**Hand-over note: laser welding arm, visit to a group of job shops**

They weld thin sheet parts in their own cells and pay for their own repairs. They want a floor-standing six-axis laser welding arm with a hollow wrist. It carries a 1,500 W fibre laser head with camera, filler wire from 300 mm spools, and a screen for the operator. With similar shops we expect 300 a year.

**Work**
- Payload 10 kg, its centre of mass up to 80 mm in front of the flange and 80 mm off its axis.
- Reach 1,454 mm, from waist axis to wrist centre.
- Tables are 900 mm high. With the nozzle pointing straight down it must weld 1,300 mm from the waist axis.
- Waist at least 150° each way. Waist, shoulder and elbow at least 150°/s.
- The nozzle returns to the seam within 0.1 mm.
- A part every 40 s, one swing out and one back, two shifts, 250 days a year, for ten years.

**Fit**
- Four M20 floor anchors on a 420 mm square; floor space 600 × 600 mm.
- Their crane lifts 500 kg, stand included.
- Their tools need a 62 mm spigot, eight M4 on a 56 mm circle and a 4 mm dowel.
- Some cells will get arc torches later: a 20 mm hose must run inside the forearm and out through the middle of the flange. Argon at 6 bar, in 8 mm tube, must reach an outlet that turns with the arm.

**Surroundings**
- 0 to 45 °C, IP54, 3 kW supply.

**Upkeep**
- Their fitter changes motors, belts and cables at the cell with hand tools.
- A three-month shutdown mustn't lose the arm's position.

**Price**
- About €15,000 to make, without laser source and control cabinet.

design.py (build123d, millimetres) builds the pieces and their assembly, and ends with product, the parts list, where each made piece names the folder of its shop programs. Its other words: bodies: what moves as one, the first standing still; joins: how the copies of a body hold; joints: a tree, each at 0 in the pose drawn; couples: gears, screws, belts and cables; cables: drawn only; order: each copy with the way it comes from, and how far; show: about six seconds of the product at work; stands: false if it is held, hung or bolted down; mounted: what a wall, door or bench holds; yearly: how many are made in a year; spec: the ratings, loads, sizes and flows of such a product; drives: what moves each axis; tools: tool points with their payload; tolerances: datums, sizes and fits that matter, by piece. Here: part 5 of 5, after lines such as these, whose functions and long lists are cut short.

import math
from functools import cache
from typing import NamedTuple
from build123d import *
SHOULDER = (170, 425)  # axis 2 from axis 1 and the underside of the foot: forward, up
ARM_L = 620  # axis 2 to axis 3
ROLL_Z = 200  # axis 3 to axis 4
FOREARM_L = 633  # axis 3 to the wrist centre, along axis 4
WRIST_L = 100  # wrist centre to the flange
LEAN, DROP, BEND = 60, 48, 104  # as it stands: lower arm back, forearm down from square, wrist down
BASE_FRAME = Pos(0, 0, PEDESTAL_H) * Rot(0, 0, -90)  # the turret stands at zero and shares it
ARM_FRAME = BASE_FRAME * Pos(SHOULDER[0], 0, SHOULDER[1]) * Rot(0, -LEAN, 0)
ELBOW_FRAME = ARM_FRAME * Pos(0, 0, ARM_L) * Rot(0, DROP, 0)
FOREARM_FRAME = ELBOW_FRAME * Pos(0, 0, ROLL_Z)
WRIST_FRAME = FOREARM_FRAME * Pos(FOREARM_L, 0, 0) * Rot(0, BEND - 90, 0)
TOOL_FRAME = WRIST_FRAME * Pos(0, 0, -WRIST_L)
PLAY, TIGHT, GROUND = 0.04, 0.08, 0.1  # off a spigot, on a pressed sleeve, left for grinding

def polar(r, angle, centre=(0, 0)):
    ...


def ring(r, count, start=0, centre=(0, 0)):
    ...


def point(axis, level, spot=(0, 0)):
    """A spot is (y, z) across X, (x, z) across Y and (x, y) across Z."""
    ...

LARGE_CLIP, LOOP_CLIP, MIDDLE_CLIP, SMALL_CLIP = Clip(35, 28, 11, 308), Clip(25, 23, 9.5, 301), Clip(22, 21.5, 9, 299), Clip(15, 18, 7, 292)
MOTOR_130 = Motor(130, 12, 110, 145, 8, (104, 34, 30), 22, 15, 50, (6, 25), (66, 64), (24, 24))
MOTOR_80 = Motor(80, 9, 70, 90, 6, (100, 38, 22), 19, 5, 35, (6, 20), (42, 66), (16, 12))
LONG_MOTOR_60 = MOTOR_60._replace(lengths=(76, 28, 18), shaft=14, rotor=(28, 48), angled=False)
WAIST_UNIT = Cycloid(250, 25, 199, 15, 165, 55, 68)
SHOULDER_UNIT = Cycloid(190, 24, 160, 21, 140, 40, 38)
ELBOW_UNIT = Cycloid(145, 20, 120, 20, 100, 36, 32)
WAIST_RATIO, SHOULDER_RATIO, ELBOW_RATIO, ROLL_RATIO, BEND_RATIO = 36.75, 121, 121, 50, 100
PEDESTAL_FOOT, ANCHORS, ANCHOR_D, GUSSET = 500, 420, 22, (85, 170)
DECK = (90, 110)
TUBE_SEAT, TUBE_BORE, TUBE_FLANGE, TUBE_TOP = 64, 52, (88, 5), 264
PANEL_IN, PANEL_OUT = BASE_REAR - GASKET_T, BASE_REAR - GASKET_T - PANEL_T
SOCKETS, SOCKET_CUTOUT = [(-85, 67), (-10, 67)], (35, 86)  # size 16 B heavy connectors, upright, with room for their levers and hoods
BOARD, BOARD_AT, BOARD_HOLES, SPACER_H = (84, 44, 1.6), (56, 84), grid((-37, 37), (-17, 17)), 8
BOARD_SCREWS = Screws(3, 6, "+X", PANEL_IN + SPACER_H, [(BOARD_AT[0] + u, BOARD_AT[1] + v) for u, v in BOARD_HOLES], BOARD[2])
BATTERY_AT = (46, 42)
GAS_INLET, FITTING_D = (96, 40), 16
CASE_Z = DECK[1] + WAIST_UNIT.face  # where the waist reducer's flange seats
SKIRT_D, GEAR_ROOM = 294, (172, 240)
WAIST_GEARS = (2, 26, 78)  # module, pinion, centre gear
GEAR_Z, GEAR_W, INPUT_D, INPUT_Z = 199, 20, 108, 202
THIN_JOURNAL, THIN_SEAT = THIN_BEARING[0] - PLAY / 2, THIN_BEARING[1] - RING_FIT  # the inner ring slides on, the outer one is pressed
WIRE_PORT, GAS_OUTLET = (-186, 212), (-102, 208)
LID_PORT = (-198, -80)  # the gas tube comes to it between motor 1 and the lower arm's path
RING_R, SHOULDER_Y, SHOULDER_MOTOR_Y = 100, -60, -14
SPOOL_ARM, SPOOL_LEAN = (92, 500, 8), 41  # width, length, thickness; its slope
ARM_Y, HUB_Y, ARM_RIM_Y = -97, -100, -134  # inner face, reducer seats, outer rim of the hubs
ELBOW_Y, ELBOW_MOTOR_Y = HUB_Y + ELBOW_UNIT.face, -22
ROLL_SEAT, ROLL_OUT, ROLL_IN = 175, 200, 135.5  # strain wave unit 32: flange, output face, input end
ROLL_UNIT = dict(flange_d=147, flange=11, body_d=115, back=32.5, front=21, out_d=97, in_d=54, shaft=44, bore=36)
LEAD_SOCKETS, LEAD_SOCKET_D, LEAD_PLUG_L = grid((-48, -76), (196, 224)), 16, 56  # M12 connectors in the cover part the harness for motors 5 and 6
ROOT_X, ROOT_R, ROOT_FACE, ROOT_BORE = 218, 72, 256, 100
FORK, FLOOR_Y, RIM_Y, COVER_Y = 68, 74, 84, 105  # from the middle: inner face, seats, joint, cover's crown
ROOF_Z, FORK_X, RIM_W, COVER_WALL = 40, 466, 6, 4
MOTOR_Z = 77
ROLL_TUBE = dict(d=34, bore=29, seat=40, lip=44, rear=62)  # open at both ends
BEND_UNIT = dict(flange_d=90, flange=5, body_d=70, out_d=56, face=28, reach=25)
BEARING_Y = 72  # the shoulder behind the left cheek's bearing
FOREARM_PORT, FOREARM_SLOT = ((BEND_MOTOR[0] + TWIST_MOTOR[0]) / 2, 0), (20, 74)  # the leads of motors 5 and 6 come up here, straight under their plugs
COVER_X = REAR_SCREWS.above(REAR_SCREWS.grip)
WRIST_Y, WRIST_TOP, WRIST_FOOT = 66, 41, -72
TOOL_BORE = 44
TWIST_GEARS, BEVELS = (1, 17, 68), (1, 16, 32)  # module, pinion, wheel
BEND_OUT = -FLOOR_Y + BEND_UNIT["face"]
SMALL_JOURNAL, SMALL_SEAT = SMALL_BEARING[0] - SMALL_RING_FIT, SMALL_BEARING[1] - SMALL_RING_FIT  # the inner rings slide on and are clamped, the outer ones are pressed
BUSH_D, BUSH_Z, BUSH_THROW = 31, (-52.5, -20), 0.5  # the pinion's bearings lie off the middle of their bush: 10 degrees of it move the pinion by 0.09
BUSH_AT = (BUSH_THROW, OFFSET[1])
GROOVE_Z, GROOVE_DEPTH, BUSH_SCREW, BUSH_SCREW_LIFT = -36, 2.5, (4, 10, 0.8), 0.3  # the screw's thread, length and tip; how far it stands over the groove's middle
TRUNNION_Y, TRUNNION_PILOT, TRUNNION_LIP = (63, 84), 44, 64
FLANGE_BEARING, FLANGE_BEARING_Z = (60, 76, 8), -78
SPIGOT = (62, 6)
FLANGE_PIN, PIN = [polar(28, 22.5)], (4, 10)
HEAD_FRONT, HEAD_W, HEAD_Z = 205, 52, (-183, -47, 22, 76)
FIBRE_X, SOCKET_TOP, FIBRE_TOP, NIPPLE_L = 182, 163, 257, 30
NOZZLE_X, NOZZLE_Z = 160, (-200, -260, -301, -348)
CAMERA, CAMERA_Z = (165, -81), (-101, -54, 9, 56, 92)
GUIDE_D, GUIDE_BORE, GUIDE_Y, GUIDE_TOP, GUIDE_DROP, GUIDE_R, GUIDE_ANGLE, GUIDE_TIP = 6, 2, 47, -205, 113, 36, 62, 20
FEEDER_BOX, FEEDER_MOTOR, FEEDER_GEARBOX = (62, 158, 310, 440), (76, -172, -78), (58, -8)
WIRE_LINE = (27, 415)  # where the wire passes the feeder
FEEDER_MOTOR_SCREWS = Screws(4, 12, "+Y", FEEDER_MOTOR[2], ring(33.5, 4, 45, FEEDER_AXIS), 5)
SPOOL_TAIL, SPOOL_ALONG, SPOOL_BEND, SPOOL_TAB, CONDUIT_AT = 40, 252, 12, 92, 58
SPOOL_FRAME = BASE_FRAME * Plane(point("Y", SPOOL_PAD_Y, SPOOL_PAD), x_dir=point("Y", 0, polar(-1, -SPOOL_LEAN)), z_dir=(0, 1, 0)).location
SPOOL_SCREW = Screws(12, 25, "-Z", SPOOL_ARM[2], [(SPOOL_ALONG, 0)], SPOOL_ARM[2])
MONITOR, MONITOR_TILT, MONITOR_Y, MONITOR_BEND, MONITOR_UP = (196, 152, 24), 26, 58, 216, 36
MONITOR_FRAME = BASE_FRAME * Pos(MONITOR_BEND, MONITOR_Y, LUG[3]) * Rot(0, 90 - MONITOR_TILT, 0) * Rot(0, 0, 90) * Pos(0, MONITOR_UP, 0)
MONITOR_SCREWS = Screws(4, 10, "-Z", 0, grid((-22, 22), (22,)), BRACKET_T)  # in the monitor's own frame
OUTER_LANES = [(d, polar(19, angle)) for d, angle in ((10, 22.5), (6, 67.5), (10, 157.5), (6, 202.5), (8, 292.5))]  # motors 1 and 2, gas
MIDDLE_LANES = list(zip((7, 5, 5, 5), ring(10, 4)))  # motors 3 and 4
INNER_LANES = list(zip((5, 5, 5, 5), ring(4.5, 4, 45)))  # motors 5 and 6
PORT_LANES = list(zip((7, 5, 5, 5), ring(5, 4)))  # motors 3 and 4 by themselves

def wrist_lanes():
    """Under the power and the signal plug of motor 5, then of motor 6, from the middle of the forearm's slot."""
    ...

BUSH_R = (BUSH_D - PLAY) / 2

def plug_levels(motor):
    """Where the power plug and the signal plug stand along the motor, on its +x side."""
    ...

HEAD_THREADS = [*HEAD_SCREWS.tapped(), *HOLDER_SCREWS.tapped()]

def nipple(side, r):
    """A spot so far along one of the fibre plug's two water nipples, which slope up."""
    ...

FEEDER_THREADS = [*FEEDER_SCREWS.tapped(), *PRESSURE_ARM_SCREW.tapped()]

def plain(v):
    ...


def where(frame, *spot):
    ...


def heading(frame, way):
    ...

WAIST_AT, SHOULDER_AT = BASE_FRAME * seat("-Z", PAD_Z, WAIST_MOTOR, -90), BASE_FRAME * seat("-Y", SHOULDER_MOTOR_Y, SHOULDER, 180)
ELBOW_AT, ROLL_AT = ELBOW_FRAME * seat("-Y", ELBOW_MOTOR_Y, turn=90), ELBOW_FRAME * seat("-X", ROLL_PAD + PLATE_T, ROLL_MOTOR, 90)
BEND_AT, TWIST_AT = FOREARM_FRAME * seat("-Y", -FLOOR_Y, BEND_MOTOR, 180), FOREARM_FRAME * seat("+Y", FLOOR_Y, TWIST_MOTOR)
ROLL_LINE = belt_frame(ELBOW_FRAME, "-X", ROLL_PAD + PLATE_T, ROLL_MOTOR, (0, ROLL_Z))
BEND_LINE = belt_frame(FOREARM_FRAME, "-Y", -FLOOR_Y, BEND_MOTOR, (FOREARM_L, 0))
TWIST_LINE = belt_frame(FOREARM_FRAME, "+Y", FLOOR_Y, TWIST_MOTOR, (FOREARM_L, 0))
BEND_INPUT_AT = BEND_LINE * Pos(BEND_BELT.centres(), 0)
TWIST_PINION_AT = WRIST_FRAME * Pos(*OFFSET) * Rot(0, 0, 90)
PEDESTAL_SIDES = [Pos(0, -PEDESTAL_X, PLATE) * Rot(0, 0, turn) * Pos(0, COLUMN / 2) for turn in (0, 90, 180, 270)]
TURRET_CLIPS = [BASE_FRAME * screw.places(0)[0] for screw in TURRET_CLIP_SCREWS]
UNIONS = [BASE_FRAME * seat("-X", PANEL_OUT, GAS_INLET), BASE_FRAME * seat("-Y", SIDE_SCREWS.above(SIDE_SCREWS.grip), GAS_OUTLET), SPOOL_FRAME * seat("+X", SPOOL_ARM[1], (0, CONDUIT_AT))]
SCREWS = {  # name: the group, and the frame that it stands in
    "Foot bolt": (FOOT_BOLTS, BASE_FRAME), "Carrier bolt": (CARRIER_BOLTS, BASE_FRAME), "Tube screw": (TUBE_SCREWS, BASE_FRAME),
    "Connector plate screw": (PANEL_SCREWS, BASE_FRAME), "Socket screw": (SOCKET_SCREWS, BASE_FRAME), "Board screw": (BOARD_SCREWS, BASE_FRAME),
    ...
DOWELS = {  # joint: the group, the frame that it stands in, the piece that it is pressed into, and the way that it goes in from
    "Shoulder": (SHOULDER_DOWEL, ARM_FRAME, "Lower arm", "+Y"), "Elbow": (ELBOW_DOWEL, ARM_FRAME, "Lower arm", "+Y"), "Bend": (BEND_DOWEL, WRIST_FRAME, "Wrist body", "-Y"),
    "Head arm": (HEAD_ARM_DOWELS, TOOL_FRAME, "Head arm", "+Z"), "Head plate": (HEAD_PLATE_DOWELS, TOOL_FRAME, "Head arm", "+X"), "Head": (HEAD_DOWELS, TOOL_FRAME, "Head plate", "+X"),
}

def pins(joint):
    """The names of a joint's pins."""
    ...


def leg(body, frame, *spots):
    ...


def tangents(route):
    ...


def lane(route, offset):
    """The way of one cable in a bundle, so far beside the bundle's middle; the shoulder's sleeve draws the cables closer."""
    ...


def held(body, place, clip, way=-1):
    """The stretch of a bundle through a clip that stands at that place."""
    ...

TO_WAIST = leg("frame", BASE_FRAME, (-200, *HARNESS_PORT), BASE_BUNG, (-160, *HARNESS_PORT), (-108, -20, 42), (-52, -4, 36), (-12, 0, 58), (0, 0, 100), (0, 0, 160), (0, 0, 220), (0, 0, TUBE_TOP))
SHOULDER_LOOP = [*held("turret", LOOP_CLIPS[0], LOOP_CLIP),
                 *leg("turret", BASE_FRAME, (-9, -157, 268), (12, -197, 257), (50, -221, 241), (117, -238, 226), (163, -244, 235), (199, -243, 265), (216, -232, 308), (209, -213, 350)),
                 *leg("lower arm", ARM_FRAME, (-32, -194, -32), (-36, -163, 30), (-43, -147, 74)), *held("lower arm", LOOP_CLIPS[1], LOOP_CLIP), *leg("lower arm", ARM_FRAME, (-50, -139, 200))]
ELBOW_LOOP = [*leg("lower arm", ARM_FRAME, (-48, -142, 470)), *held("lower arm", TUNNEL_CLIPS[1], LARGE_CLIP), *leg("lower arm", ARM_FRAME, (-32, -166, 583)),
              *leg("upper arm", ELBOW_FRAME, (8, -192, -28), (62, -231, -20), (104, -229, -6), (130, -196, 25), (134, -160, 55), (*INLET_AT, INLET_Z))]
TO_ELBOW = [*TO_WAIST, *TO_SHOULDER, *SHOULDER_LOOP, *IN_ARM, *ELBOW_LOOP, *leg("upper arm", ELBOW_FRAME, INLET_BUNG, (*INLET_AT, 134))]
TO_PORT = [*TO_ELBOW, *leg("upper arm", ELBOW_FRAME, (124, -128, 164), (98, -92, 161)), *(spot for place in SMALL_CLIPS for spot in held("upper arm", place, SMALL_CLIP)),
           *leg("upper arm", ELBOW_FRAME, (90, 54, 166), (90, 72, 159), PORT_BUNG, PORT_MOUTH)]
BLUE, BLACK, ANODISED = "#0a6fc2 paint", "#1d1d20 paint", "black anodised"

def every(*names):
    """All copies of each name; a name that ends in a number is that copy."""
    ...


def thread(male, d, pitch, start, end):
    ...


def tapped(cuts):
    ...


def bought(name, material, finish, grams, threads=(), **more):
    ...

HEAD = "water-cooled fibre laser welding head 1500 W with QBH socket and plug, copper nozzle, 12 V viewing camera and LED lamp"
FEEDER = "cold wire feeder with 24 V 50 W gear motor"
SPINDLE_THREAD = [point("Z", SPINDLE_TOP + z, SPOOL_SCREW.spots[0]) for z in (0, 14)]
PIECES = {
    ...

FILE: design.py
    "Side grommet": bought("rubber grommet for a 28 mm hole, 3 mm panel", "rubber", "black rubber", 5, flexible=True),
    "Lid grommet": bought("rubber grommet for a 16 mm hole, 3 mm panel", "rubber", "black rubber", 2, flexible=True),
    "Laser head": bought(HEAD, "aluminium", "aluminium", 2200, tapped(HEAD_THREADS)), "Nozzle": bought(HEAD, "copper", "copper", 65),
    "Fibre plug": bought(HEAD, "stainless steel", "stainless steel", 250), "Camera": bought(HEAD, "aluminium", BLACK, 600),
    "Camera plug": bought(HEAD, "plastic", "#232a6b plastic", 25), "Gooseneck lamp": bought(HEAD, "aluminium", "chrome", 150),
    "Wire feeder": bought(FEEDER, "aluminium", "grey steel", 1700, tapped(FEEDER_THREADS)), "Wire feeder motor": bought(FEEDER, "steel", BLACK, 1500, tapped(FEEDER_MOTOR_SCREWS.tapped())),
    "Pressure arm": bought(FEEDER, "plastic", "black plastic", 80),
    "Spool spindle": bought("spindle with drag brake for D 300 wire spools", "plastic", "black plastic", 350, [*tapped(SPOOL_SCREW.tapped()), thread(True, 48, 3, *SPINDLE_THREAD)]),
    "Spool nut": bought("spool retaining nut M48x3", "plastic", "black plastic", 35, [thread(False, 48, 3, *SPINDLE_THREAD)]),
    "Wire spool": bought("D 300 spool of 1.2 mm filler wire", "plastic", "grey plastic", 7000),
    "Monitor": bought("8 inch LCD monitor, 12 V 6 W", "plastic", "#3a3a3e plastic", 700, tapped(MONITOR_SCREWS.tapped())),
}


# ---------------------------------------------------------------- bodies, joints and gearing
def housing(axis):
    return [f"{axis} motor {part}" for part in ("stator", "brake", "encoder", "screw")]


def clip_parts(size, k=1):
    return [f"{size} clip band-{k}", f"{size} clip lining-{k}"]


LEAD_SOCKET_PARTS, LEAD_PLUGS = ([f"Wrist {kind} {half}" for kind in ("power", "signal")] for half in ("socket", "plug"))
HEAD_PARTS = ["Laser head", "Nozzle", "Fibre plug", "Camera", "Camera plug", "Gooseneck lamp"]
FEEDER_PARTS = ["Wire feeder", "Wire feeder motor", "Pressure arm"]
BODIES = {  # the spool also turns on its spindle, and the belts run round their pulleys
    "frame": every("Base"),
    "turret": every("Turret", "Waist reducer case", "Case bolt", "Waist seal", *housing("Waist"), "Waist dog", "Dog bolt", "Eye bolt", *clip_parts("Loop"), *clip_parts("Middle"), "Right clip screw", "Left clip screw",
                    "Grease plug-1", "Grease plug-2", "Grease plug-3", "Side gasket", "Side plate", "Side plate screw",
                    "Side grommet", "Lid gasket", "Turret lid", "Lid screw", "Lid grommet", "Bulkhead union-2", "Union nut-2", "Shoulder reducer case", "Shoulder case screw", *housing("Shoulder"),
                    "Spool arm", "Spool arm screw, thread lock", "Spool spindle", "Spindle screw, thread lock", "Wire spool", "Spool nut", "Bulkhead union-3", "Union nut-3",
                    "Monitor bracket", "Monitor foot screw", "Monitor", "Monitor screw"),
    "waist gear": every("Centre gear", "Waist reducer input", "Centre gear screw, thread lock", "Gear bearing outer ring"),
    "waist rotor": every("Waist motor rotor", "Waist pinion", "Pinion washer", "Pinion screw, thread lock"),
    "shoulder rotor": every("Shoulder motor rotor", "Shoulder reducer input gear", "Shoulder end screw, thread lock"),
    "lower arm": every("Lower arm", "Shoulder reducer carrier", "Elbow reducer carrier", "Shoulder washer", "Shoulder bolt", "Elbow washer", "Elbow bolt",
                       "Stop post", "Arm stop buffer", "Arm stop screw, thread lock", "Grease plug-4", "Grease plug-5", *pins("Shoulder"), *pins("Elbow"), *clip_parts("Loop", 2), *clip_parts("Large"), "Arm clip screw"),
    "upper arm": every("Elbow housing", "Inlet bung", "Port bung", "Grease plug-6", "Elbow reducer case", "Elbow case screw", *housing("Elbow"), "Elbow gasket", "Elbow cover", "Elbow cover screw", "Roll reducer housing", "Roll case screw",
                       "Small clip band", "Small clip lining", "Lead clip screw", *LEAD_SOCKET_PARTS, "Socket nut", *LEAD_PLUGS,
                       *housing("Roll"), "Roll motor plate", "Roll plate screw", "Roll belt", "Feeder bracket", "Feeder foot screw, thread lock", *FEEDER_PARTS, "Feeder motor screw", "Pressure arm screw", "Feeder screw"),
    "elbow rotor": every("Elbow motor rotor", "Elbow reducer input gear", "Elbow end screw, thread lock"),
    "roll input": every("Roll reducer input", "Roll pulley", "Roll pulley screw, thread lock"),
    "roll rotor": every("Roll motor rotor", "Roll motor pulley", "Pulley set screw, thread lock-1"),
    "forearm": every("Forearm", "Roll reducer output", "Roll hub", "Roll tube", "Roll tube seal", "Forearm bung", "Hub screw", "Root screw", "Forearm gasket-1", "Forearm gasket-2", "Right cover", "Left cover", "Right cover screw",
                     "Left cover screw", "Wrist motor plate-1", "Wrist motor plate-2", *housing("Bend"), *housing("Twist"), "Bend plate screw", "Twist plate screw", "Bend belt", "Twist belt",
                     "Bend reducer housing", "Bend case screw", "Cheek bearing outer ring"),
    "bend input": every("Bend reducer input", "Bend pulley-2", "Pulley set screw, thread lock-3"),
    "bend rotor": every("Bend motor rotor", "Bend pulley-1", "Pulley set screw, thread lock-2"),
    "wrist": every("Wrist body", "Bend reducer output", "Bend output screw", "Trunnion", "Trunnion screw", "Cheek bearing inner ring", "Bore sleeve", "Wrist plug", *pins("Bend"), "Pinion bush", "Bush screw, thread lock",
                   *(f"Small bearing outer ring-{k}" for k in (1, 2, 3, 4)), "Flange bearing outer ring", "Flange housing", "Flange housing screw", "Flange seal"),
    "twist rotor": every("Twist motor rotor", "Twist motor pulley", "Pulley set screw, thread lock-4"),
    "twist shaft": every("Twist shaft", "Twist pulley", "Twist pulley washer", "Twist pulley screw, thread lock", "Bevel pinion", "Bevel pinion washer", "Bevel pinion screw, thread lock", "Small bearing inner ring-1", "Small bearing inner ring-2",
                         "Shaft spacer", "Bevel shim-1"),
    "twist pinion": every("Twist pinion", "Bevel wheel", "Bevel wheel washer", "Bevel wheel screw, thread lock", "Small bearing inner ring-3", "Small bearing inner ring-4", "Pinion spacer", "Bevel shim-2"),
    "flange": every("Tool flange", "Twist gear", "Twist gear screw, thread lock", "Gear seal", "Flange bearing inner ring", "Flange dowel", "Tool adapter", "Adapter screw", "Head arm", "Head arm screw",
                    *pins("Head arm"), *pins("Head plate"), *pins("Head"), "Head plate", "Head plate screw", *HEAD_PARTS, "Head screw", "Guide holder", "Holder screw", "Wire guide", "Guide set screw"),
}


def hinge(name, on, moves, frame, way, *travel):
    return {"name": name, "type": "hinge", "on": on, "moves": moves, "at": plain(frame.position), "axis": heading(frame, way), **({"range": list(travel)} if travel else {})}


JOINTS = [
    hinge("waist", "frame", "turret", BASE_FRAME * Pos(0, 0, CASE_Z), "+Z", -167, 167),
    hinge("shoulder", "turret", "lower arm", ARM_FRAME * Pos(0, SHOULDER_Y), "+Y", LEAN - 90, LEAN + 155),
    hinge("elbow", "lower arm", "upper arm", ELBOW_FRAME * Pos(0, ELBOW_Y), "+Y", -DROP - 150, 85 - DROP),
    hinge("roll", "upper arm", "forearm", FOREARM_FRAME * Pos(ROLL_SEAT, 0), "+X", -190, 190),
    hinge("bend", "forearm", "wrist", WRIST_FRAME, "+Y", -BEND - 130, 105 - BEND),  # with this head on, the controller stops it at -110, before the fibre plug meets the forearm
    {**hinge("twist", "wrist", "flange", WRIST_FRAME * Pos(0, 0, FLANGE_BEARING_Z), "+Z", -210, 210), "after": {"bend": -BEND}},  # the head clears the forearm with the wrist straight
    hinge("waist gear", "turret", "waist gear", BASE_FRAME * Pos(0, 0, INPUT_Z), "+Z"),
    hinge("waist rotor", "turret", "waist rotor", WAIST_AT, "-Z"),
    hinge("shoulder rotor", "turret", "shoulder rotor", SHOULDER_AT, "-Z"),
    hinge("elbow rotor", "upper arm", "elbow rotor", ELBOW_AT, "-Z"),
    hinge("roll input", "upper arm", "roll input", FOREARM_FRAME * Pos(ROLL_SEAT, 0), "+X"),
    hinge("roll rotor", "upper arm", "roll rotor", ROLL_AT, "-Z"),
    hinge("bend input", "forearm", "bend input", BEND_INPUT_AT, "-Z"),
    hinge("bend rotor", "forearm", "bend rotor", BEND_AT, "-Z"),
    hinge("twist pinion", "wrist", "twist pinion", TWIST_PINION_AT * Pos(0, 0, BUSH_Z[0]), "+Z"),
    hinge("twist shaft", "wrist", "twist shaft", WRIST_FRAME * Pos(0, BEARING_Y), "+Y"),
    hinge("twist rotor", "forearm", "twist rotor", TWIST_AT, "+Z"),
]


def couple(follows, drive, *between, **how):
    return {"follows": follows, "drive": drive, "between": every(*between), **how}


COUPLES = [
    couple("waist gear", "waist", "Waist reducer input", "Waist reducer carrier", ratio=-WAIST_RATIO, unit=True),
    couple("waist rotor", "waist gear", "Waist pinion", "Centre gear", ratio=-WAIST_GEARS[2] / WAIST_GEARS[1]),
    couple("shoulder rotor", "shoulder", "Shoulder reducer input gear", "Shoulder reducer carrier", ratio=SHOULDER_RATIO, unit=True),
    couple("elbow rotor", "elbow", "Elbow reducer input gear", "Elbow reducer carrier", ratio=-ELBOW_RATIO, unit=True),
    couple("roll input", "roll", "Roll reducer input", "Roll reducer output", ratio=-ROLL_RATIO, unit=True),
    couple("roll rotor", "roll input", "Roll motor pulley", "Roll pulley", belt="Roll belt-1"),
    couple("bend input", "bend", "Bend reducer input", "Bend reducer output", ratio=-BEND_RATIO, unit=True),
    couple("bend rotor", "bend input", "Bend pulley-1", "Bend pulley-2", belt="Bend belt-1"),
    couple("twist pinion", "twist", "Twist pinion", "Twist gear", ratio=-TWIST_GEARS[2] / TWIST_GEARS[1]),
    couple("twist shaft", "twist pinion", "Bevel pinion", "Bevel wheel", ratio=BEVELS[2] / BEVELS[1]),
    couple("twist rotor", "twist shaft", "Twist motor pulley", "Twist pulley", belt="Twist belt-1"),  # this belt passes axis 5, so the rotor turns with the bend too
]
DRIVES = [
    {"joint": axis.lower(), "by": every(f"{axis} motor stator", f"{axis} motor rotor"), "rated": rated, "peak": peak, "speed": speed, "brake": True, **({"with": "bend"} if axis == "Twist" else {})}
    for axis, rated, peak, speed in (("Waist", 660, 1900, 169), ("Shoulder", 740, 1960, 169), ("Elbow", 245, 610, 169), ("Roll", 33, 100, 301), ("Bend", 40, 82, 220), ("Twist", 14, 22, 743))
]  # motor times gearing less losses, or what the reducer bears if that is less; the roll's reducer takes 0.85 N m to start, and the twist's peak is twice what the wrist allows
WALLS = every("Pedestal wall")
JOINS = [  # dowels (m6) and shaft seals are pressed in, but drawn at their nominal size
    *([wall, other, "weld"] for k, wall in enumerate(WALLS) for other in (WALLS[k - 1], "Pedestal foot-1", "Pedestal top-1", f"Pedestal gusset-{k + 1}")),
    *([gusset, "Pedestal foot-1", "weld"] for gusset in every("Pedestal gusset")),
    *([*every(inner, outer), "press"] for inner, outer in (
        ("Foot dowel-1", "Pedestal top"), ("Foot dowel-2", "Pedestal top"), ("Flange dowel", "Tool flange"), ("Roll tube", "Roll hub"), ("Bore sleeve", "Wrist body"),
        ("Waist seal", "Turret"), ("Gear seal", "Twist gear"), ("Flange seal", "Flange housing"), ("Gear bearing outer ring", "Centre gear"),
        ("Cheek bearing outer ring", "Forearm"), ("Small bearing outer ring-1", "Trunnion"), ("Small bearing outer ring-2", "Trunnion"),
        ("Small bearing outer ring-3", "Pinion bush"), ("Small bearing outer ring-4", "Pinion bush"),
        ("Arm stop buffer-1", "Stop post-1"), ("Arm stop buffer-2", "Stop post-2"), ("Base bung", "Base"), ("Inlet bung", "Elbow housing"), ("Port bung", "Elbow housing"),
        ("Roll tube seal", "Roll tube"), ("Forearm bung", "Forearm"))),
    *([pin, f"{holder}-1", "press"] for joint, (_, _, holder, _) in DOWELS.items() for pin in every(*pins(joint))),
    ["Gear bearing inner ring-1", "Waist tube-1", "glue"], ["Cheek bearing inner ring-1", "Trunnion-1", "glue"],  # retaining compound, of the grade that can be drawn off again
    *([buffer, "Waist stop-1", "glue"] for buffer in every("Stop pad")),
    ["Side grommet-1", "Side plate-1", "snap"], ["Lid grommet-1", "Turret lid-1", "snap"],  # they are squeezed through their holes
]


# ---------------------------------------------------------------- order of assembly
def put(names, frame=None, way="+Z", travel=0):
    return {"put": every(*([names] if isinstance(names, str) else names)), **({"from": heading(frame, way), "travel": travel} if frame else {})}


def lead_in(names, frame, *moves):
    """In by several straight moves, listed from its place outward."""
    return {**put(names), "path": [plain(Vector(heading(frame, way)) * travel) for way, travel in moves]}


def drive(name):
    group, frame = SCREWS[name]
    return put(name, frame, group.way, group.length + group.sunk + 5)


def slip(name, screw, travel=30):
    """A washer or post, and the screw that holds it."""
    group, frame = SCREWS[screw]
    return [put(name, frame, group.way, travel), drive(screw)]


def pin(joint):
    group, frame, _, way = DOWELS[joint]
    return put(pins(joint), frame, way, group.length)


def aside(name, *steps):
    return {"group": name, "steps": list(steps)}


def whole_motor(axis):
    return [f"{axis} motor {part}" for part in ("stator", "rotor", "brake", "encoder")]


def rings(name, k=1):
    return [f"{name} inner ring-{k}", f"{name} outer ring-{k}"]


def belt_motor(axis, plate, wheel, k, line):
    """A small motor with its plate and pulley."""
    return aside(f"{axis} motor", put(whole_motor(axis)), put(plate, line, "+Z", 30), drive(f"{axis} motor screw"), put(wheel, line, "+Z", 30), put(f"Pulley set screw, thread lock-{k}", line, "+X", 12))


def union_in(k):
    return [put(f"Bulkhead union-{k}", UNIONS[k - 1], "+Z", 20), put(f"Union nut-{k}", UNIONS[k - 1], "-Z", 16)]


# The seats of reducers, motors, flange housing and trunnion get liquid gasket, and the three cycloidal reducers are filled with grease through their plugs
# The input gears of reducers 2 and 3 are screwed to their motors on the bench, and come out with them when a motor is changed
# The bevel gears are set by their shims, and then the twist pinion by its bush, until the flange turns freely with 2 minutes of play at most
ORDER = [
    put("Pedestal foot"), *(put(wall, BASE_FRAME, "+Z", 600) for wall in WALLS),
    *(put(f"Pedestal gusset-{k + 1}", side, "+Y", 110) for k, side in enumerate(PEDESTAL_SIDES)),
    put("Pedestal top", BASE_FRAME, "+Z", 30), put("Foot dowel", BASE_FRAME, "+Z", 20),

    aside("waist reducer", put(["Waist reducer case", "Waist reducer carrier", "Waist reducer input"]), put("Centre gear", BASE_FRAME, "+Z", 10), drive("Centre gear screw, thread lock"), put(rings("Gear bearing"), BASE_FRAME, "+Z", 15)),
    aside("waist stop", put("Waist stop"), put("Stop pad-1", BASE_FRAME, "-Y", 10), put("Stop pad-2", BASE_FRAME, "+Y", 10)),
    aside("base", put("Base"), put("@waist stop", BASE_FRAME, "+Z", 40), drive("Waist stop screw"), put("Low grease plug", BASE_FRAME, "+Y", 15), put("Base bung", BASE_FRAME, "-X", 110), *slip("Earth washer", "Earth screw")),
    aside("waist tube", put("Waist tube"), put("Tube O-ring", BASE_FRAME, "+Z", 170)),
    aside("connector plate", put("Connector plate"), put(["Power socket", "Signal socket"], BASE_FRAME, "-X", 25), drive("Socket screw"), *union_in(1), put("Battery", BASE_FRAME, "+X", 20), drive("Battery screw"),
          put("Board spacer", BASE_FRAME, "+X", 10), put("Battery board", BASE_FRAME, "+X", 30), drive("Board screw")),
    aside("waist", put("Turret"), put("Eye bolt", BASE_FRAME, "+Z", 25), put("@waist reducer", BASE_FRAME, "-Z", 80), drive("Case bolt"), *slip("Waist dog", "Dog bolt"),
          put("@base", BASE_FRAME, "-Z", 60), drive("Carrier bolt"), put("@waist tube", BASE_FRAME, "-Z", 270), drive("Tube screw"), put("Waist seal", BASE_FRAME, "+Z", 20)),
    put("@waist", BASE_FRAME, "+Z", 20),
    *(lead_in([f"{name}-{k}" for k in pair], BASE_FRAME, ("+Z", 50), (side, 110)) for name in ("Foot washer", "Foot bolt") for side, pair in (("-Y", (1, 3)), ("+Y", (2, 4)))),
    put("Connector gasket", BASE_FRAME, "-X", 10), put("@connector plate", BASE_FRAME, "-X", 40), drive("Connector plate screw"),
    aside("waist motor", put(whole_motor("Waist")), put("Waist pinion", BASE_FRAME, "-Z", 40), *slip("Pinion washer", "Pinion screw, thread lock")),
    put("@waist motor", BASE_FRAME, "+Z", 70), drive("Waist motor screw"), put(["Grease plug-1", "Grease plug-2"], BASE_FRAME, "+Z", 15),
    put(clip_parts("Loop"), BASE_FRAME, "+Z", 20), put(clip_parts("Middle"), BASE_FRAME, "+Z", 20), drive("Right clip screw"), drive("Left clip screw"),
    aside("side plate", put("Side plate"), *union_in(2), put("Side grommet", BASE_FRAME, "-Y", 10)),
    put("Side gasket", BASE_FRAME, "-Y", 10), put("@side plate", BASE_FRAME, "-Y", 20), drive("Side plate screw"),
    put("Lid gasket", BASE_FRAME, "+Z", 180), put("Turret lid", BASE_FRAME, "+Z", 180), drive("Lid screw"), put("Lid grommet", BASE_FRAME, "+Z", 10),

    put(["Shoulder reducer case", "Shoulder reducer carrier", "Shoulder reducer input gear"], BASE_FRAME, "-Y", 60), drive("Shoulder case screw"),
    put(whole_motor("Shoulder"), BASE_FRAME, "+Y", 110), drive("Shoulder motor screw"), drive("Shoulder end screw, thread lock"),
    aside("lower arm", put("Lower arm"), *slip("Stop post", "Arm stop screw, thread lock"), put("Arm stop buffer", ARM_FRAME, "+Y", 35), pin("Shoulder"), pin("Elbow"),
          put(clip_parts("Loop", 2), ARM_FRAME, "-Y", 20), put(clip_parts("Large"), ARM_FRAME, "-Y", 20), drive("Arm clip screw")),
    put("@lower arm", ARM_FRAME, "-Y", 40), *slip("Shoulder washer", "Shoulder bolt"), put("Grease plug-3", BASE_FRAME, "+Y", 15), put("Grease plug-4", ARM_FRAME, "-Y", 15),

    belt_motor("Roll", "Roll motor plate", "Roll motor pulley", 1, ROLL_LINE),
    aside("roll reducer", put(["Roll reducer housing", "Roll reducer output", "Roll reducer input"]), put("Roll pulley", FOREARM_FRAME, "-X", 10), drive("Roll pulley screw, thread lock")),
    aside("roll hub", put("Roll hub"), put("Roll tube", FOREARM_FRAME, "+X", 200)),
    aside("forearm", put("Forearm"), put("@roll hub", FOREARM_FRAME, "-X", 45), drive("Root screw")),
    aside("bend reducer", put(["Bend reducer housing", "Bend reducer output", "Bend reducer input"]), put("Bend pulley-2", BEND_LINE, "+Z", 30), put("Pulley set screw, thread lock-3", BEND_LINE, "+X", 12)),
    aside("wrist body", put("Wrist body"), pin("Bend")),
    aside("trunnion", put("Trunnion"), put(rings("Small bearing", 1), WRIST_FRAME, "-Y", 10), put("Shaft spacer", WRIST_FRAME, "+Y", 20), put(rings("Small bearing", 2), WRIST_FRAME, "+Y", 10),
          put("Bevel shim-1", WRIST_FRAME, "-Y", 10), put("Twist shaft", WRIST_FRAME, "-Y", 35), put("Bevel pinion", WRIST_FRAME, "-Y", 10), *slip("Bevel pinion washer", "Bevel pinion screw, thread lock")),
    aside("pinion bush", put("Pinion bush"), put(rings("Small bearing", 3), WRIST_FRAME, "-Z", 10), put("Pinion spacer", WRIST_FRAME, "+Z", 30), put(rings("Small bearing", 4), WRIST_FRAME, "+Z", 10),
          put("Twist pinion", WRIST_FRAME, "-Z", 45), put("Bevel shim-2", WRIST_FRAME, "+Z", 15)),
    aside("tool flange", put("Flange housing"), put("Flange seal", WRIST_FRAME, "-Z", 10), put(rings("Flange bearing"), WRIST_FRAME, "+Z", 10), put("Tool flange", WRIST_FRAME, "-Z", 35),
          put("Twist gear", WRIST_FRAME, "+Z", 10), drive("Twist gear screw, thread lock"), put("Gear seal", WRIST_FRAME, "+Z", 10), put("Flange dowel", WRIST_FRAME, "-Z", 10)),
    belt_motor("Bend", "Wrist motor plate-1", "Bend pulley-1", 2, BEND_LINE), belt_motor("Twist", "Wrist motor plate-2", "Twist motor pulley", 4, TWIST_LINE),
    aside("elbow cover", put("Elbow cover"), put(LEAD_SOCKET_PARTS, ELBOW_FRAME, "-X", 15), put("Socket nut", ELBOW_FRAME, "+X", 15)),
    aside("upper arm", put("Elbow housing"), put("Inlet bung", ELBOW_FRAME, "-Z", 35), put("Port bung", ELBOW_FRAME, "-Z", 25),
          put(["Elbow reducer case", "Elbow reducer carrier", "Elbow reducer input gear"], ELBOW_FRAME, "-Y", 60), drive("Elbow case screw"),
          put(whole_motor("Elbow"), ELBOW_FRAME, "+Y", 100), drive("Elbow motor screw"), drive("Elbow end screw, thread lock"), put("@roll reducer", ELBOW_FRAME, "+X", 120), drive("Roll case screw"),
          put("@Roll motor", ELBOW_FRAME, "+X", 120), drive("Roll plate screw"), {**put("Roll belt"), "in_place": "wound"},
          *(put(clip_parts("Small", k), ELBOW_FRAME, "-X", 35) for k in (1, 2)), drive("Lead clip screw"),
          # the forearm goes on while its fork is empty, so that a long straight key reaches the hub's screws
          put("@forearm", FOREARM_FRAME, "+X", 160), drive("Hub screw"), put("@wrist body", FOREARM_FRAME, "+X", 130),
          put("@bend reducer", FOREARM_FRAME, "-Y", 45), drive("Bend case screw"), put("Bend output screw", WRIST_FRAME, "+Y", 135), put("Bore sleeve", WRIST_FRAME, "+Z", 110),
          put("Bevel wheel", WRIST_FRAME, "+Y", 65), put("@pinion bush", WRIST_FRAME, "-Z", 65), put("Bush screw, thread lock", WRIST_FRAME, "+X", 20),
          put("Bevel wheel washer", WRIST_FRAME, "+Z", 65), put("Bevel wheel screw, thread lock", WRIST_FRAME, "+Z", 70), put("Wrist plug", WRIST_FRAME, "+Z", 20),
          put("@trunnion", WRIST_FRAME, "+Y", 40), drive("Trunnion screw"), put(rings("Cheek bearing"), WRIST_FRAME, "+Y", 25),
          put("Twist pulley", WRIST_FRAME, "+Y", 10), *slip("Twist pulley washer", "Twist pulley screw, thread lock"), put("@tool flange", WRIST_FRAME, "-Z", 25), drive("Flange housing screw"),
          # motors 5 and 6 go in with their leads plugged on, and the leads are drawn down through the slot as they go
          put("@Bend motor", FOREARM_FRAME, "-Y", 130), drive("Bend plate screw"), put("@Twist motor", FOREARM_FRAME, "+Y", 130), drive("Twist plate screw"), put("Forearm bung", FOREARM_FRAME, "-Z", 120),
          {**put("Bend belt"), "in_place": "wound"}, {**put("Twist belt"), "in_place": "wound"},
          put("Forearm gasket-1", FOREARM_FRAME, "-Y", 20), put("Right cover", FOREARM_FRAME, "-Y", 20), drive("Right cover screw"),
          put("Forearm gasket-2", FOREARM_FRAME, "+Y", 20), put("Left cover", FOREARM_FRAME, "+Y", 20), drive("Left cover screw")),
    put("@upper arm", ARM_FRAME, "+Y", 20), *slip("Elbow washer", "Elbow bolt"), put("Grease plug-5", ARM_FRAME, "-Y", 15), put("Grease plug-6", ELBOW_FRAME, "+Y", 15),
    put("Elbow gasket", ELBOW_FRAME, "-X", 20), put("@elbow cover", ELBOW_FRAME, "-X", 20), drive("Elbow cover screw"), put("Roll tube seal", ELBOW_FRAME, "-X", 15), put(LEAD_PLUGS, ELBOW_FRAME, "-X", 15),

    put("Tool adapter", TOOL_FRAME, "-Z", 10), drive("Adapter screw"),
    aside("head arm", put("Head arm"), pin("Head arm"), pin("Head plate"), put("Head plate", TOOL_FRAME, "+X", 10), drive("Head plate screw"), pin("Head")),
    put("@head arm", TOOL_FRAME, "-Z", 10), drive("Head arm screw"),
    put(HEAD_PARTS, TOOL_FRAME, "+X", 20), drive("Head screw"), put("Guide holder", TOOL_FRAME, "+Y", 20), drive("Holder screw"), put("Wire guide", TOOL_FRAME, "-Z", 65), put("Guide set screw", TOOL_FRAME, "+Y", 10),
    aside("feeder", put(FEEDER_PARTS), drive("Pressure arm screw"),
          *(lead_in([f"Feeder motor screw-{k}" for k in pair], ELBOW_FRAME, ("+Y", 17), (side, 90)) for side, pair in (("+Z", (1, 2)), ("-Z", (3, 4))))),
    put("Feeder bracket", ELBOW_FRAME, "+Z", 20), drive("Feeder foot screw, thread lock"), put("@feeder", ELBOW_FRAME, "+Z", 100), drive("Feeder screw"),
    aside("spool arm", put("Spool arm"), put("Spool spindle", SPOOL_FRAME, "+Z", 20), drive("Spindle screw, thread lock"), *union_in(3)),
    put("@spool arm", SPOOL_FRAME, "+Z", 20), drive("Spool arm screw, thread lock"), put("Wire spool", SPOOL_FRAME, "+Z", 120), put("Spool nut", SPOOL_FRAME, "+Z", 20),
    aside("monitor", put("Monitor bracket"), put("Monitor", MONITOR_FRAME, "+Z", 20), drive("Monitor screw")),
    put("@monitor", BASE_FRAME, "+Z", 30), drive("Monitor foot screw"),
]


# ---------------------------------------------------------------- cables
def cable(d, finish, route):
    return {"d": d, "finish": finish, "through": [[body, plain(at), plain(along)] for (body, at), along in zip(route, tangents(route))]}


def plug_end(body, place, motor, signal, *before):
    """The last stretch to a motor's power or signal plug, by spots (out, aside) from its top."""
    return leg(body, place, *((motor.frame / 2 + motor.plug[1] + out, aside, plug_levels(motor)[signal]) for out, aside in (*before, (0, 0))))


def from_socket(k, offset):
    """From the power or the signal socket in the base, and through the bulkhead toward the waist."""
    (y, z), (_, ahead) = SOCKETS[k], lane(TO_WAIST, offset)[0]
    _, v, w = (BASE_FRAME.inverse() * Pos(ahead)).position
    return leg("frame", BASE_FRAME, (PANEL_OUT + 18, y, w), (-262, (7 * y + v) / 8, w), (-214, (y + 7 * v) / 8, w))


def turret_cable(k, end):
    """Power with the brake, or the encoder, of motor 1 or 2: it parts from the harness over the waist, and goes through a clip."""
    (d, offset), (u, w) = OUTER_LANES[k], ((-5, 0), (0, 7), (5, 0), (0, -6.5))[k]
    (_, top), *_ = lane(TO_WAIST, offset)[::-1]
    x, y, _ = (BASE_FRAME.inverse() * Pos(top)).position
    arch = leg("turret", BASE_FRAME, (0.8 * x, y + 10, 287 + w / 2), ((x + u) / 2, y + 38, 298 + w))
    return cable(d, "black rubber", [*from_socket(k % 2, offset), *lane(TO_WAIST, offset), *arch, *held("turret", TURRET_CLIPS[1] * Pos(u, 0, w), MIDDLE_CLIP, 1), *end])


def elbow_cable(k, end):
    """The same for motor 3 or 4: from the inlet on, the four lie close together."""
    (d, offset), (_, close) = MIDDLE_LANES[k], PORT_LANES[k]
    return cable(d, "black rubber", [*from_socket(k % 2, offset), *lane(TO_PORT, offset)[:len(TO_ELBOW)], *lane(TO_PORT, close)[len(TO_ELBOW):], *end])


def wrist_cables(k):
    """The same for motor 5 or 6, in two lengths: to its socket in the elbow cover, and from its plug along the roof of the roll tube, whose middle stays free for a hose."""
    (d, offset), (y, z), (_, (u, v)), inner = INNER_LANES[k], LEAD_SOCKETS[k], wrist_lanes()[k], k < 2
    side, up = polar(ROLL_TUBE["bore"] / 2 - 3, (129, 103, 51, 77)[k])
    x, back = FOREARM_PORT[0] + u, COVER_X - LEAD_PLUG_L
    to_socket = leg("upper arm", ELBOW_FRAME, (128 + 8 * inner, -146, z - 28), (114 + 8 * inner, -126, z), (106 + 5 * inner, y - 24, z), (98, y - 6, z), (COVER_X + 12, y, z))
    loop = leg("upper arm", ELBOW_FRAME, (back, y, z), (back - 20, y, z), (back - 72 + 16 * inner, y + 30, z), (back - 66 + 14 * inner, side + 16, (z + ROLL_Z + up) / 2), (back - 10, side + 8, ROLL_Z + up))
    onward = leg("forearm", FOREARM_FRAME, *((along, side, up) for along in (44, ROLL_TUBE["rear"], ROOT_FACE, 280)), (325, (side + v) / 2, up - 2), (x - 12, v, 14), (x, v, ROOF_Z - 6), (x, v, ROOF_Z + 10), (x, v, MOTOR_Z - 7))
    return [cable(d, "black rubber", [*from_socket(k % 2, offset), *lane(TO_ELBOW, offset), *to_socket]), cable(d, "black rubber", [*loop, *onward])]


def tie(centre, along, r, spread=0):
    """A white cable tie round a sleeve on the lower arm, or round two that lie side by side."""
    spots = [(u + math.copysign(spread, u), v, 0) for u, v in ring(r, 12, 15)]
    return cable(3, "white plastic", leg("lower arm", ARM_FRAME * Plane(centre, x_dir=(0, 1, 0), z_dir=along).location, *spots, spots[0]))


GAS_D, GAS_LANE = OUTER_LANES[4]
FROM_LASER = [*leg("frame", BASE_FRAME, (-858, 105, -578), (-870, -110, -578), (-740, -310, -578), (-413, -423, -578), (-112, -451, -578), (110, -400, -570), (270, -300, -380), (288, -252, 16), (282, -267, 188)),
              *leg("turret", BASE_FRAME, (237, -270, 320))]
BUNDLE_END = leg("flange", TOOL_FRAME, (198, 52, 342))
GREY = "#8b8b88 fabric"

# Supply: the cabinet (3 x 380 V, 3 kVA transformer) holds the six 220 V drives, the brake supply and the two-channel stop circuit, which cuts both.
#   220 V motor phases, drives 1 to 6, through the power socket: 30, 30 and 15 A peak to motors 1 to 3, 9 A to 4, 5 A to each of 5 and 6; an earth core in each cable.
#     Motors 1 and 2 take two poles of the socket for each phase. The base has an earth screw of its own.
#   24 V brakes, a relay output for each axis, in the same cables: 0.9 A for motors 1 and 2, 0.5 A for 3, 0.3 A for each of 4 to 6.
#   5 V 0.15 A and serial data, each encoder from its own drive, through the signal socket.
#   3.6 V, under 1 mA: the battery, through the battery board and the signal socket's spare poles to the six encoders.
#   24 V 3 A for the wire feeder and 12 V 2 A for camera, lamp, wobble motor and monitor come from the laser's cabinet, with fibre, water and gas in the grey sleeve.
CABLES = [
    *(turret_cable(k, [*leg("turret", BASE_FRAME, (-10, 144, 318 + 6 * k), (-48, 150, 342 + 50 * k)), *plug_end("turret", WAIST_AT, MOTOR_130, k, (36, 10))]) for k in (0, 1)),
    *(turret_cable(k + 2, [*leg("turret", BASE_FRAME, (8, 144 + 6 * k, 322 + 8 * k), (8, 140 + 16 * k, 372)), *plug_end("turret", SHOULDER_AT, MOTOR_130, k, (40, 10))]) for k in (0, 1)),

    *(elbow_cable(k, [*leg("upper arm", ELBOW_FRAME, (70, 76 + 24 * k, 94)), *plug_end("upper arm", ELBOW_AT, MOTOR_80, k, (32, -14))]) for k in (0, 1)),
    *(elbow_cable(k + 2, [*leg("upper arm", ELBOW_FRAME, (112, 88, 96 - 6 * k), (158 + 20 * k, 108, 98 - 6 * k)), *plug_end("upper arm", ROLL_AT, LONG_MOTOR_60, k, (36, 0))]) for k in (0, 1)),
    *(length for k in range(4) for length in wrist_cables(k)),
    cable(24, GREY, SHOULDER_LOOP), cable(34, GREY, ELBOW_LOOP),
    *(cable(2, finish, leg("frame", BASE_FRAME, (PANEL_IN + 14, BATTERY_AT[0] + 24, BATTERY_AT[1] + 12), (-262, 76 + v, 62), (-256, 84 + v, 76), (BOARD_SCREWS.level + 8, BOARD_AT[0] + 30 + v, BOARD_AT[1])))
      for finish, v in (("red plastic", 1.25), ("black plastic", -1.25))),
    cable(6, "black rubber", leg("frame", BASE_FRAME, (BOARD_SCREWS.level + 8, BOARD_AT[0] - 14, BOARD_AT[1] + 8), (-250, 30, 92), (-250, 4, 92), (PANEL_OUT + 18, SOCKETS[1][0], 94))),
    cable(GAS_D, "black plastic", [*leg("frame", BASE_FRAME, (PANEL_OUT + 16, *GAS_INLET), (-252, GAS_INLET[0] - 8, 38), (-240, 56, 36), (-242, 14, 42), (-226, -12, 50)), *lane(TO_WAIST, GAS_LANE),
                               *leg("turret", BASE_FRAME, (-18, -40, 304), (-50, -74, 324), *((x, LID_PORT[1], z) for x, z in ((-110, 324), (-164, 312), (-192, 290))), (*LID_PORT, 266), (*LID_PORT, 240), (-186, -86, 212), (-154, -100, 202), (-114, -120, 206), (GAS_OUTLET[0], -156, GAS_OUTLET[1]))]),
    # the laser's bundle, tied along the arm; it and the head limit the wrist's poses, which the welding program allows for
    cable(42, GREY, [*FROM_LASER, *leg("lower arm", ARM_FRAME, (-20, -202, 101), (-29, -204, 218), (-43, -208, 319), (-42, -212, 493)),
                     *leg("upper arm", ELBOW_FRAME, (-22, -222, -10), (10, -216, 84), (36, -204, 180), (30, -160, 276), (22, -80, 362), (20, 0, 443), (34, 96, 484), (100, 170, 476), (250, 263, 407)),
                     *leg("flange", TOOL_FRAME, (-100, 326, 132), (-20, 350, 168), (60, 328, 246), (130, 262, 312), (180, 155, 350)), *BUNDLE_END]),
    cable(12, "stainless steel", [*BUNDLE_END, *leg("flange", TOOL_FRAME, (190, 14, 308), (FIBRE_X, 0, FIBRE_TOP))]),
    *(cable(6, "clear", [*BUNDLE_END, *leg("flange", TOOL_FRAME, *spots, *(nipple(side, r) for r in (NIPPLE_L + 18, NIPPLE_L)))]) for side, spots in (
        (1, [(188, 44, 280), (185, 58, 232)]), (-1, [(180, -4, 300), (178, -38, 240)]))),
    cable(6, "white plastic", [*BUNDLE_END, *leg("flange", TOOL_FRAME, (176, 44, 270), (150, 44, 120), (142, 42, -60), (143, 52, -150), (144, 46, -180), (144, 23, -192))]),  # shielding gas
    cable(7, "black rubber", [*BUNDLE_END, *leg("flange", TOOL_FRAME, (194, -4, 290), (192, -42, 200), (178, -70, 148), (CAMERA[0] + 8, CAMERA[1], CAMERA_Z[4]))]),
    cable(3, "black rubber", [*BUNDLE_END, *leg("flange", TOOL_FRAME, (175, -26, 290), (165, -42, 220), (158, -74, 150), (CAMERA[0] - 14, CAMERA[1] - 14, CAMERA_Z[3] + 16))]),
    cable(4, "black rubber", [*BUNDLE_END, *leg("flange", TOOL_FRAME, (200, 40, 240), (200, 46, 150), (212, 12, 108), (192, -32, 90), (156, -32, 68), (141, -20, 44), (140, -18, HEAD_Z[2]))]),
    cable(4, "black rubber", leg("upper arm", ELBOW_FRAME, (110, -168, 398), (110, -156, 424), (110, -120, 428), (90, -92, 412), (30, -76, 376))),  # feeder motor
    cable(8, "black rubber", [*leg("upper arm", ELBOW_FRAME, (66, -150, 116), (-5, -228, 84), (-105, -236, -19)), *leg("lower arm", ARM_FRAME, (-165, -222, 626), (-133, -206, 534), (-52, -210, 450))]),
    # the monitor's video and supply, which join the bundle at the shoulder
    *(cable(4, finish, [*leg("turret", MONITOR_FRAME, (u, -MONITOR[1] / 2, 12)), *leg("turret", BASE_FRAME, *spots, (52, -124, 272), (92, -176, 240), (150, -212, 190)), *leg("frame", BASE_FRAME, (244, -240, 120)), *FROM_LASER[-3::-1]]) for u, finish, spots in (
        (-14, "white plastic", [(256, 44, 460), (246, 58, 392), (200, 104, 330), (110, 126, 286), (62, 120, 274), (46, 92, 270), (44, 50, 268), (44, -60, 268)]),
        (44, "black rubber", [(250, 118, 450), (232, 138, 380), (170, 140, 326), (104, 132, 294), (62, 120, 280), (46, 92, 276), (44, 50, 274), (44, -60, 274)]))),
    # filler wire: spool, conduit, feeder, liner, guide
    cable(1.2, "stainless steel", leg("turret", SPOOL_FRAME, (SPOOL_ALONG + 62, 100, CONDUIT_AT), (SPOOL_ARM[1] - 16, 0, CONDUIT_AT))),
    # the conduit is 1950 long, and stands in a loop behind the arm: at full stretch its ends are 1620 apart
    cable(18, "black rubber", [*leg("turret", SPOOL_FRAME, (SPOOL_ARM[1] + 17, 0, CONDUIT_AT), (SPOOL_ARM[1] + 100, 22, CONDUIT_AT)), *leg("turret", BASE_FRAME, (-600, 270, 720), (-850, 345, 760), (-1090, 410, 850)),
                               *leg("lower arm", ARM_FRAME, (-150, 420, 1470), (10, 350, 1430)), *leg("upper arm", ELBOW_FRAME, (-340, 200, 500), (-130, 50, 426), (FEEDER_BOX[0] - 16, *WIRE_LINE))]),
    cable(9, "black rubber", [*leg("upper arm", ELBOW_FRAME, (FEEDER_BOX[1] + 16, *WIRE_LINE), (290, 27, 415), (428, 27, 429)),
                              *leg("flange", TOOL_FRAME, (-112, 30, 329), (12, 32, 359), (104, 35, 357), (184, 40, 321), (225, 47, 238), (221, 50, 133), (192, 50, -14), (NOZZLE_X + 3, GUIDE_Y, -160), (NOZZLE_X, GUIDE_Y, GUIDE_TOP))]),
    tie((-21, -202, 100), (0, 0, 1), 22), tie((-28, -204, 8), (2, 1, 4), 23, 28), tie((-44, -216, 540), (0, 0, 1), 22),
]


# ---------------------------------------------------------------- tolerances
def fit(at, position, **size):
    return {"at": plain(at), "position": position, "ra": 1.6, **size}


def seats(datum_face, *bores, general="ISO 2768-mK"):
    """A machined face and the first bore are the datums; each bore is a spot on its wall, and its position."""
    return {"general": general, "datums": [plain(datum_face), plain(bores[0][0])], "features": [fit(at, position, size="H7") for at, position in bores]}


def bore_wall(axis, level, d, spot=(0, 0)):
    return point(axis, level, (spot[0] + d / 2, spot[1]))


TOLERANCES = {
    "Base": seats((70, 0, DECK[1]), (bore_wall("Z", DECK[1] + 2.5, WAIST_UNIT.carrier_d), 0.05), (bore_wall("Z", DECK[0] + 5, TUBE_SEAT), 0.05)),
    "Turret": seats((0, -SKIRT_D / 2 + 20, CASE_Z), ((0, WAIST_UNIT.body_d / 2, CASE_Z + 8), 0.08), (bore_wall("Y", SHOULDER_Y + 10, SHOULDER_UNIT.body_d, SHOULDER), 0.1)),
    "Lower arm": seats((0, HUB_Y, 30), (bore_wall("Y", HUB_Y + 1.2, SHOULDER_UNIT.carrier_d), 0.1), (bore_wall("Y", HUB_Y + 1.2, ELBOW_UNIT.carrier_d, (0, ARM_L)), 0.2)),
    "Elbow housing": seats((66.5, ELBOW_Y, 0), (bore_wall("Y", ELBOW_Y + 10, ELBOW_UNIT.body_d), 0.05), (bore_wall("X", ROLL_SEAT - 10, ROLL_UNIT["body_d"], (0, ROLL_Z)), 0.1)),
    "Forearm": seats((FOREARM_L + 40, -FLOOR_Y, 0), (bore_wall("Y", -FORK - 3, BEND_UNIT["body_d"], (FOREARM_L, 0)), 0.05), (bore_wall("Y", BEARING_Y + 5, THIN_SEAT, (FOREARM_L, 0)), 0.05), (bore_wall("X", ROOT_X + 20, ROOT_BORE), 0.1)),
    "Wrist body": seats((10, BEND_OUT, 0), (bore_wall("Y", BEND_OUT - 2, BEND_UNIT["out_d"]), 0.02), (bore_wall("Y", WRIST_Y - 2, TRUNNION_PILOT), 0.03),
                        (bore_wall("Z", WRIST_FOOT + 1, FLANGE_BEARING[1]), 0.05), ((BUSH_AT[0], BUSH_AT[1] + BUSH_D / 2, GROOVE_Z), 0.05)),
    "Pinion bush": seats((BUSH_R - 1.5, 0, BUSH_Z[1]), *((bore_wall("Z", z, SMALL_SEAT, (-BUSH_THROW, 0)), 0.02) for z in (BUSH_Z[1] - 4, BUSH_Z[0] + 4)), general="ISO 2768-fH"),
    "Tool flange": {"general": "ISO 2768-fH", "datums": [[0, -TOOL_BORE / 2 - 2, -WRIST_L], [0, (SPIGOT[0] - PLAY) / 2, 3 - WRIST_L]], "features": [fit((*FLANGE_PIN[0], 3 - WRIST_L), 0.02)]},
    "Tool adapter": {"general": "ISO 2768-fH", "datums": [[0, -TOOL_BORE / 2 - 2, 0], [0, SPIGOT[0] / 2, 2]], "features": [fit((*FLANGE_PIN[0], -3), 0.02, size="H7")]},
    "together": [["Base", "Pedestal top"]],
}

product = {
    "name": "Six-axis laser welding robot arm",
    "yearly": 300,
    "pieces": PIECES,
    "bodies": BODIES,
    "joins": JOINS,
    "joints": JOINTS,
    "couples": COUPLES,
    "drives": DRIVES,
    "tools": [{"on": "Tool flange-1", "at": where(TOOL_FRAME, 0, 0, 0), "payload_kg": 10}],
    "cables": CABLES,
    "order": ORDER,
    "tolerances": TOLERANCES,
    "stands": False,
    "mounted": ["Pedestal foot-1"],  # on four M20 floor anchors
    "show": [
        {"move": {"waist": -85, "shoulder": 45, "elbow": -25, "bend": -20}, "seconds": 1.2},
        {"move": {"waist": -25, "shoulder": 75, "elbow": -22, "roll": -20, "bend": -53, "twist": 25}, "seconds": 1},
        {"move": {"waist": 0, "shoulder": 70, "elbow": -16, "roll": 0, "bend": -54, "twist": 0}, "seconds": 1.1, "steady": True},
        {"move": {"waist": 25, "shoulder": 75, "elbow": -22, "roll": 20, "bend": -53, "twist": -60}, "seconds": 1.1, "steady": True},
        {"move": {"waist": 85, "shoulder": 45, "elbow": -25, "roll": 0, "bend": -20, "twist": 0}, "seconds": 1},
        {"move": {"waist": 0, "shoulder": 0, "elbow": 0, "bend": 0}, "seconds": 1.2},
    ],
    "spec": {"grams": 360000, "watts": 3000, "ip": 54, "celsius": [0, 45], "mates": [["Tool flange-1", "PCD 56"], ["Pedestal foot-1", f"holes {ANCHORS}"]],
             "flows": [{"of": "argon", "bar": 6, "in": where(UNIONS[0], 0, 0, 14), "out": where(UNIONS[1], 0, 0, 14), "bore": 5}]},
}
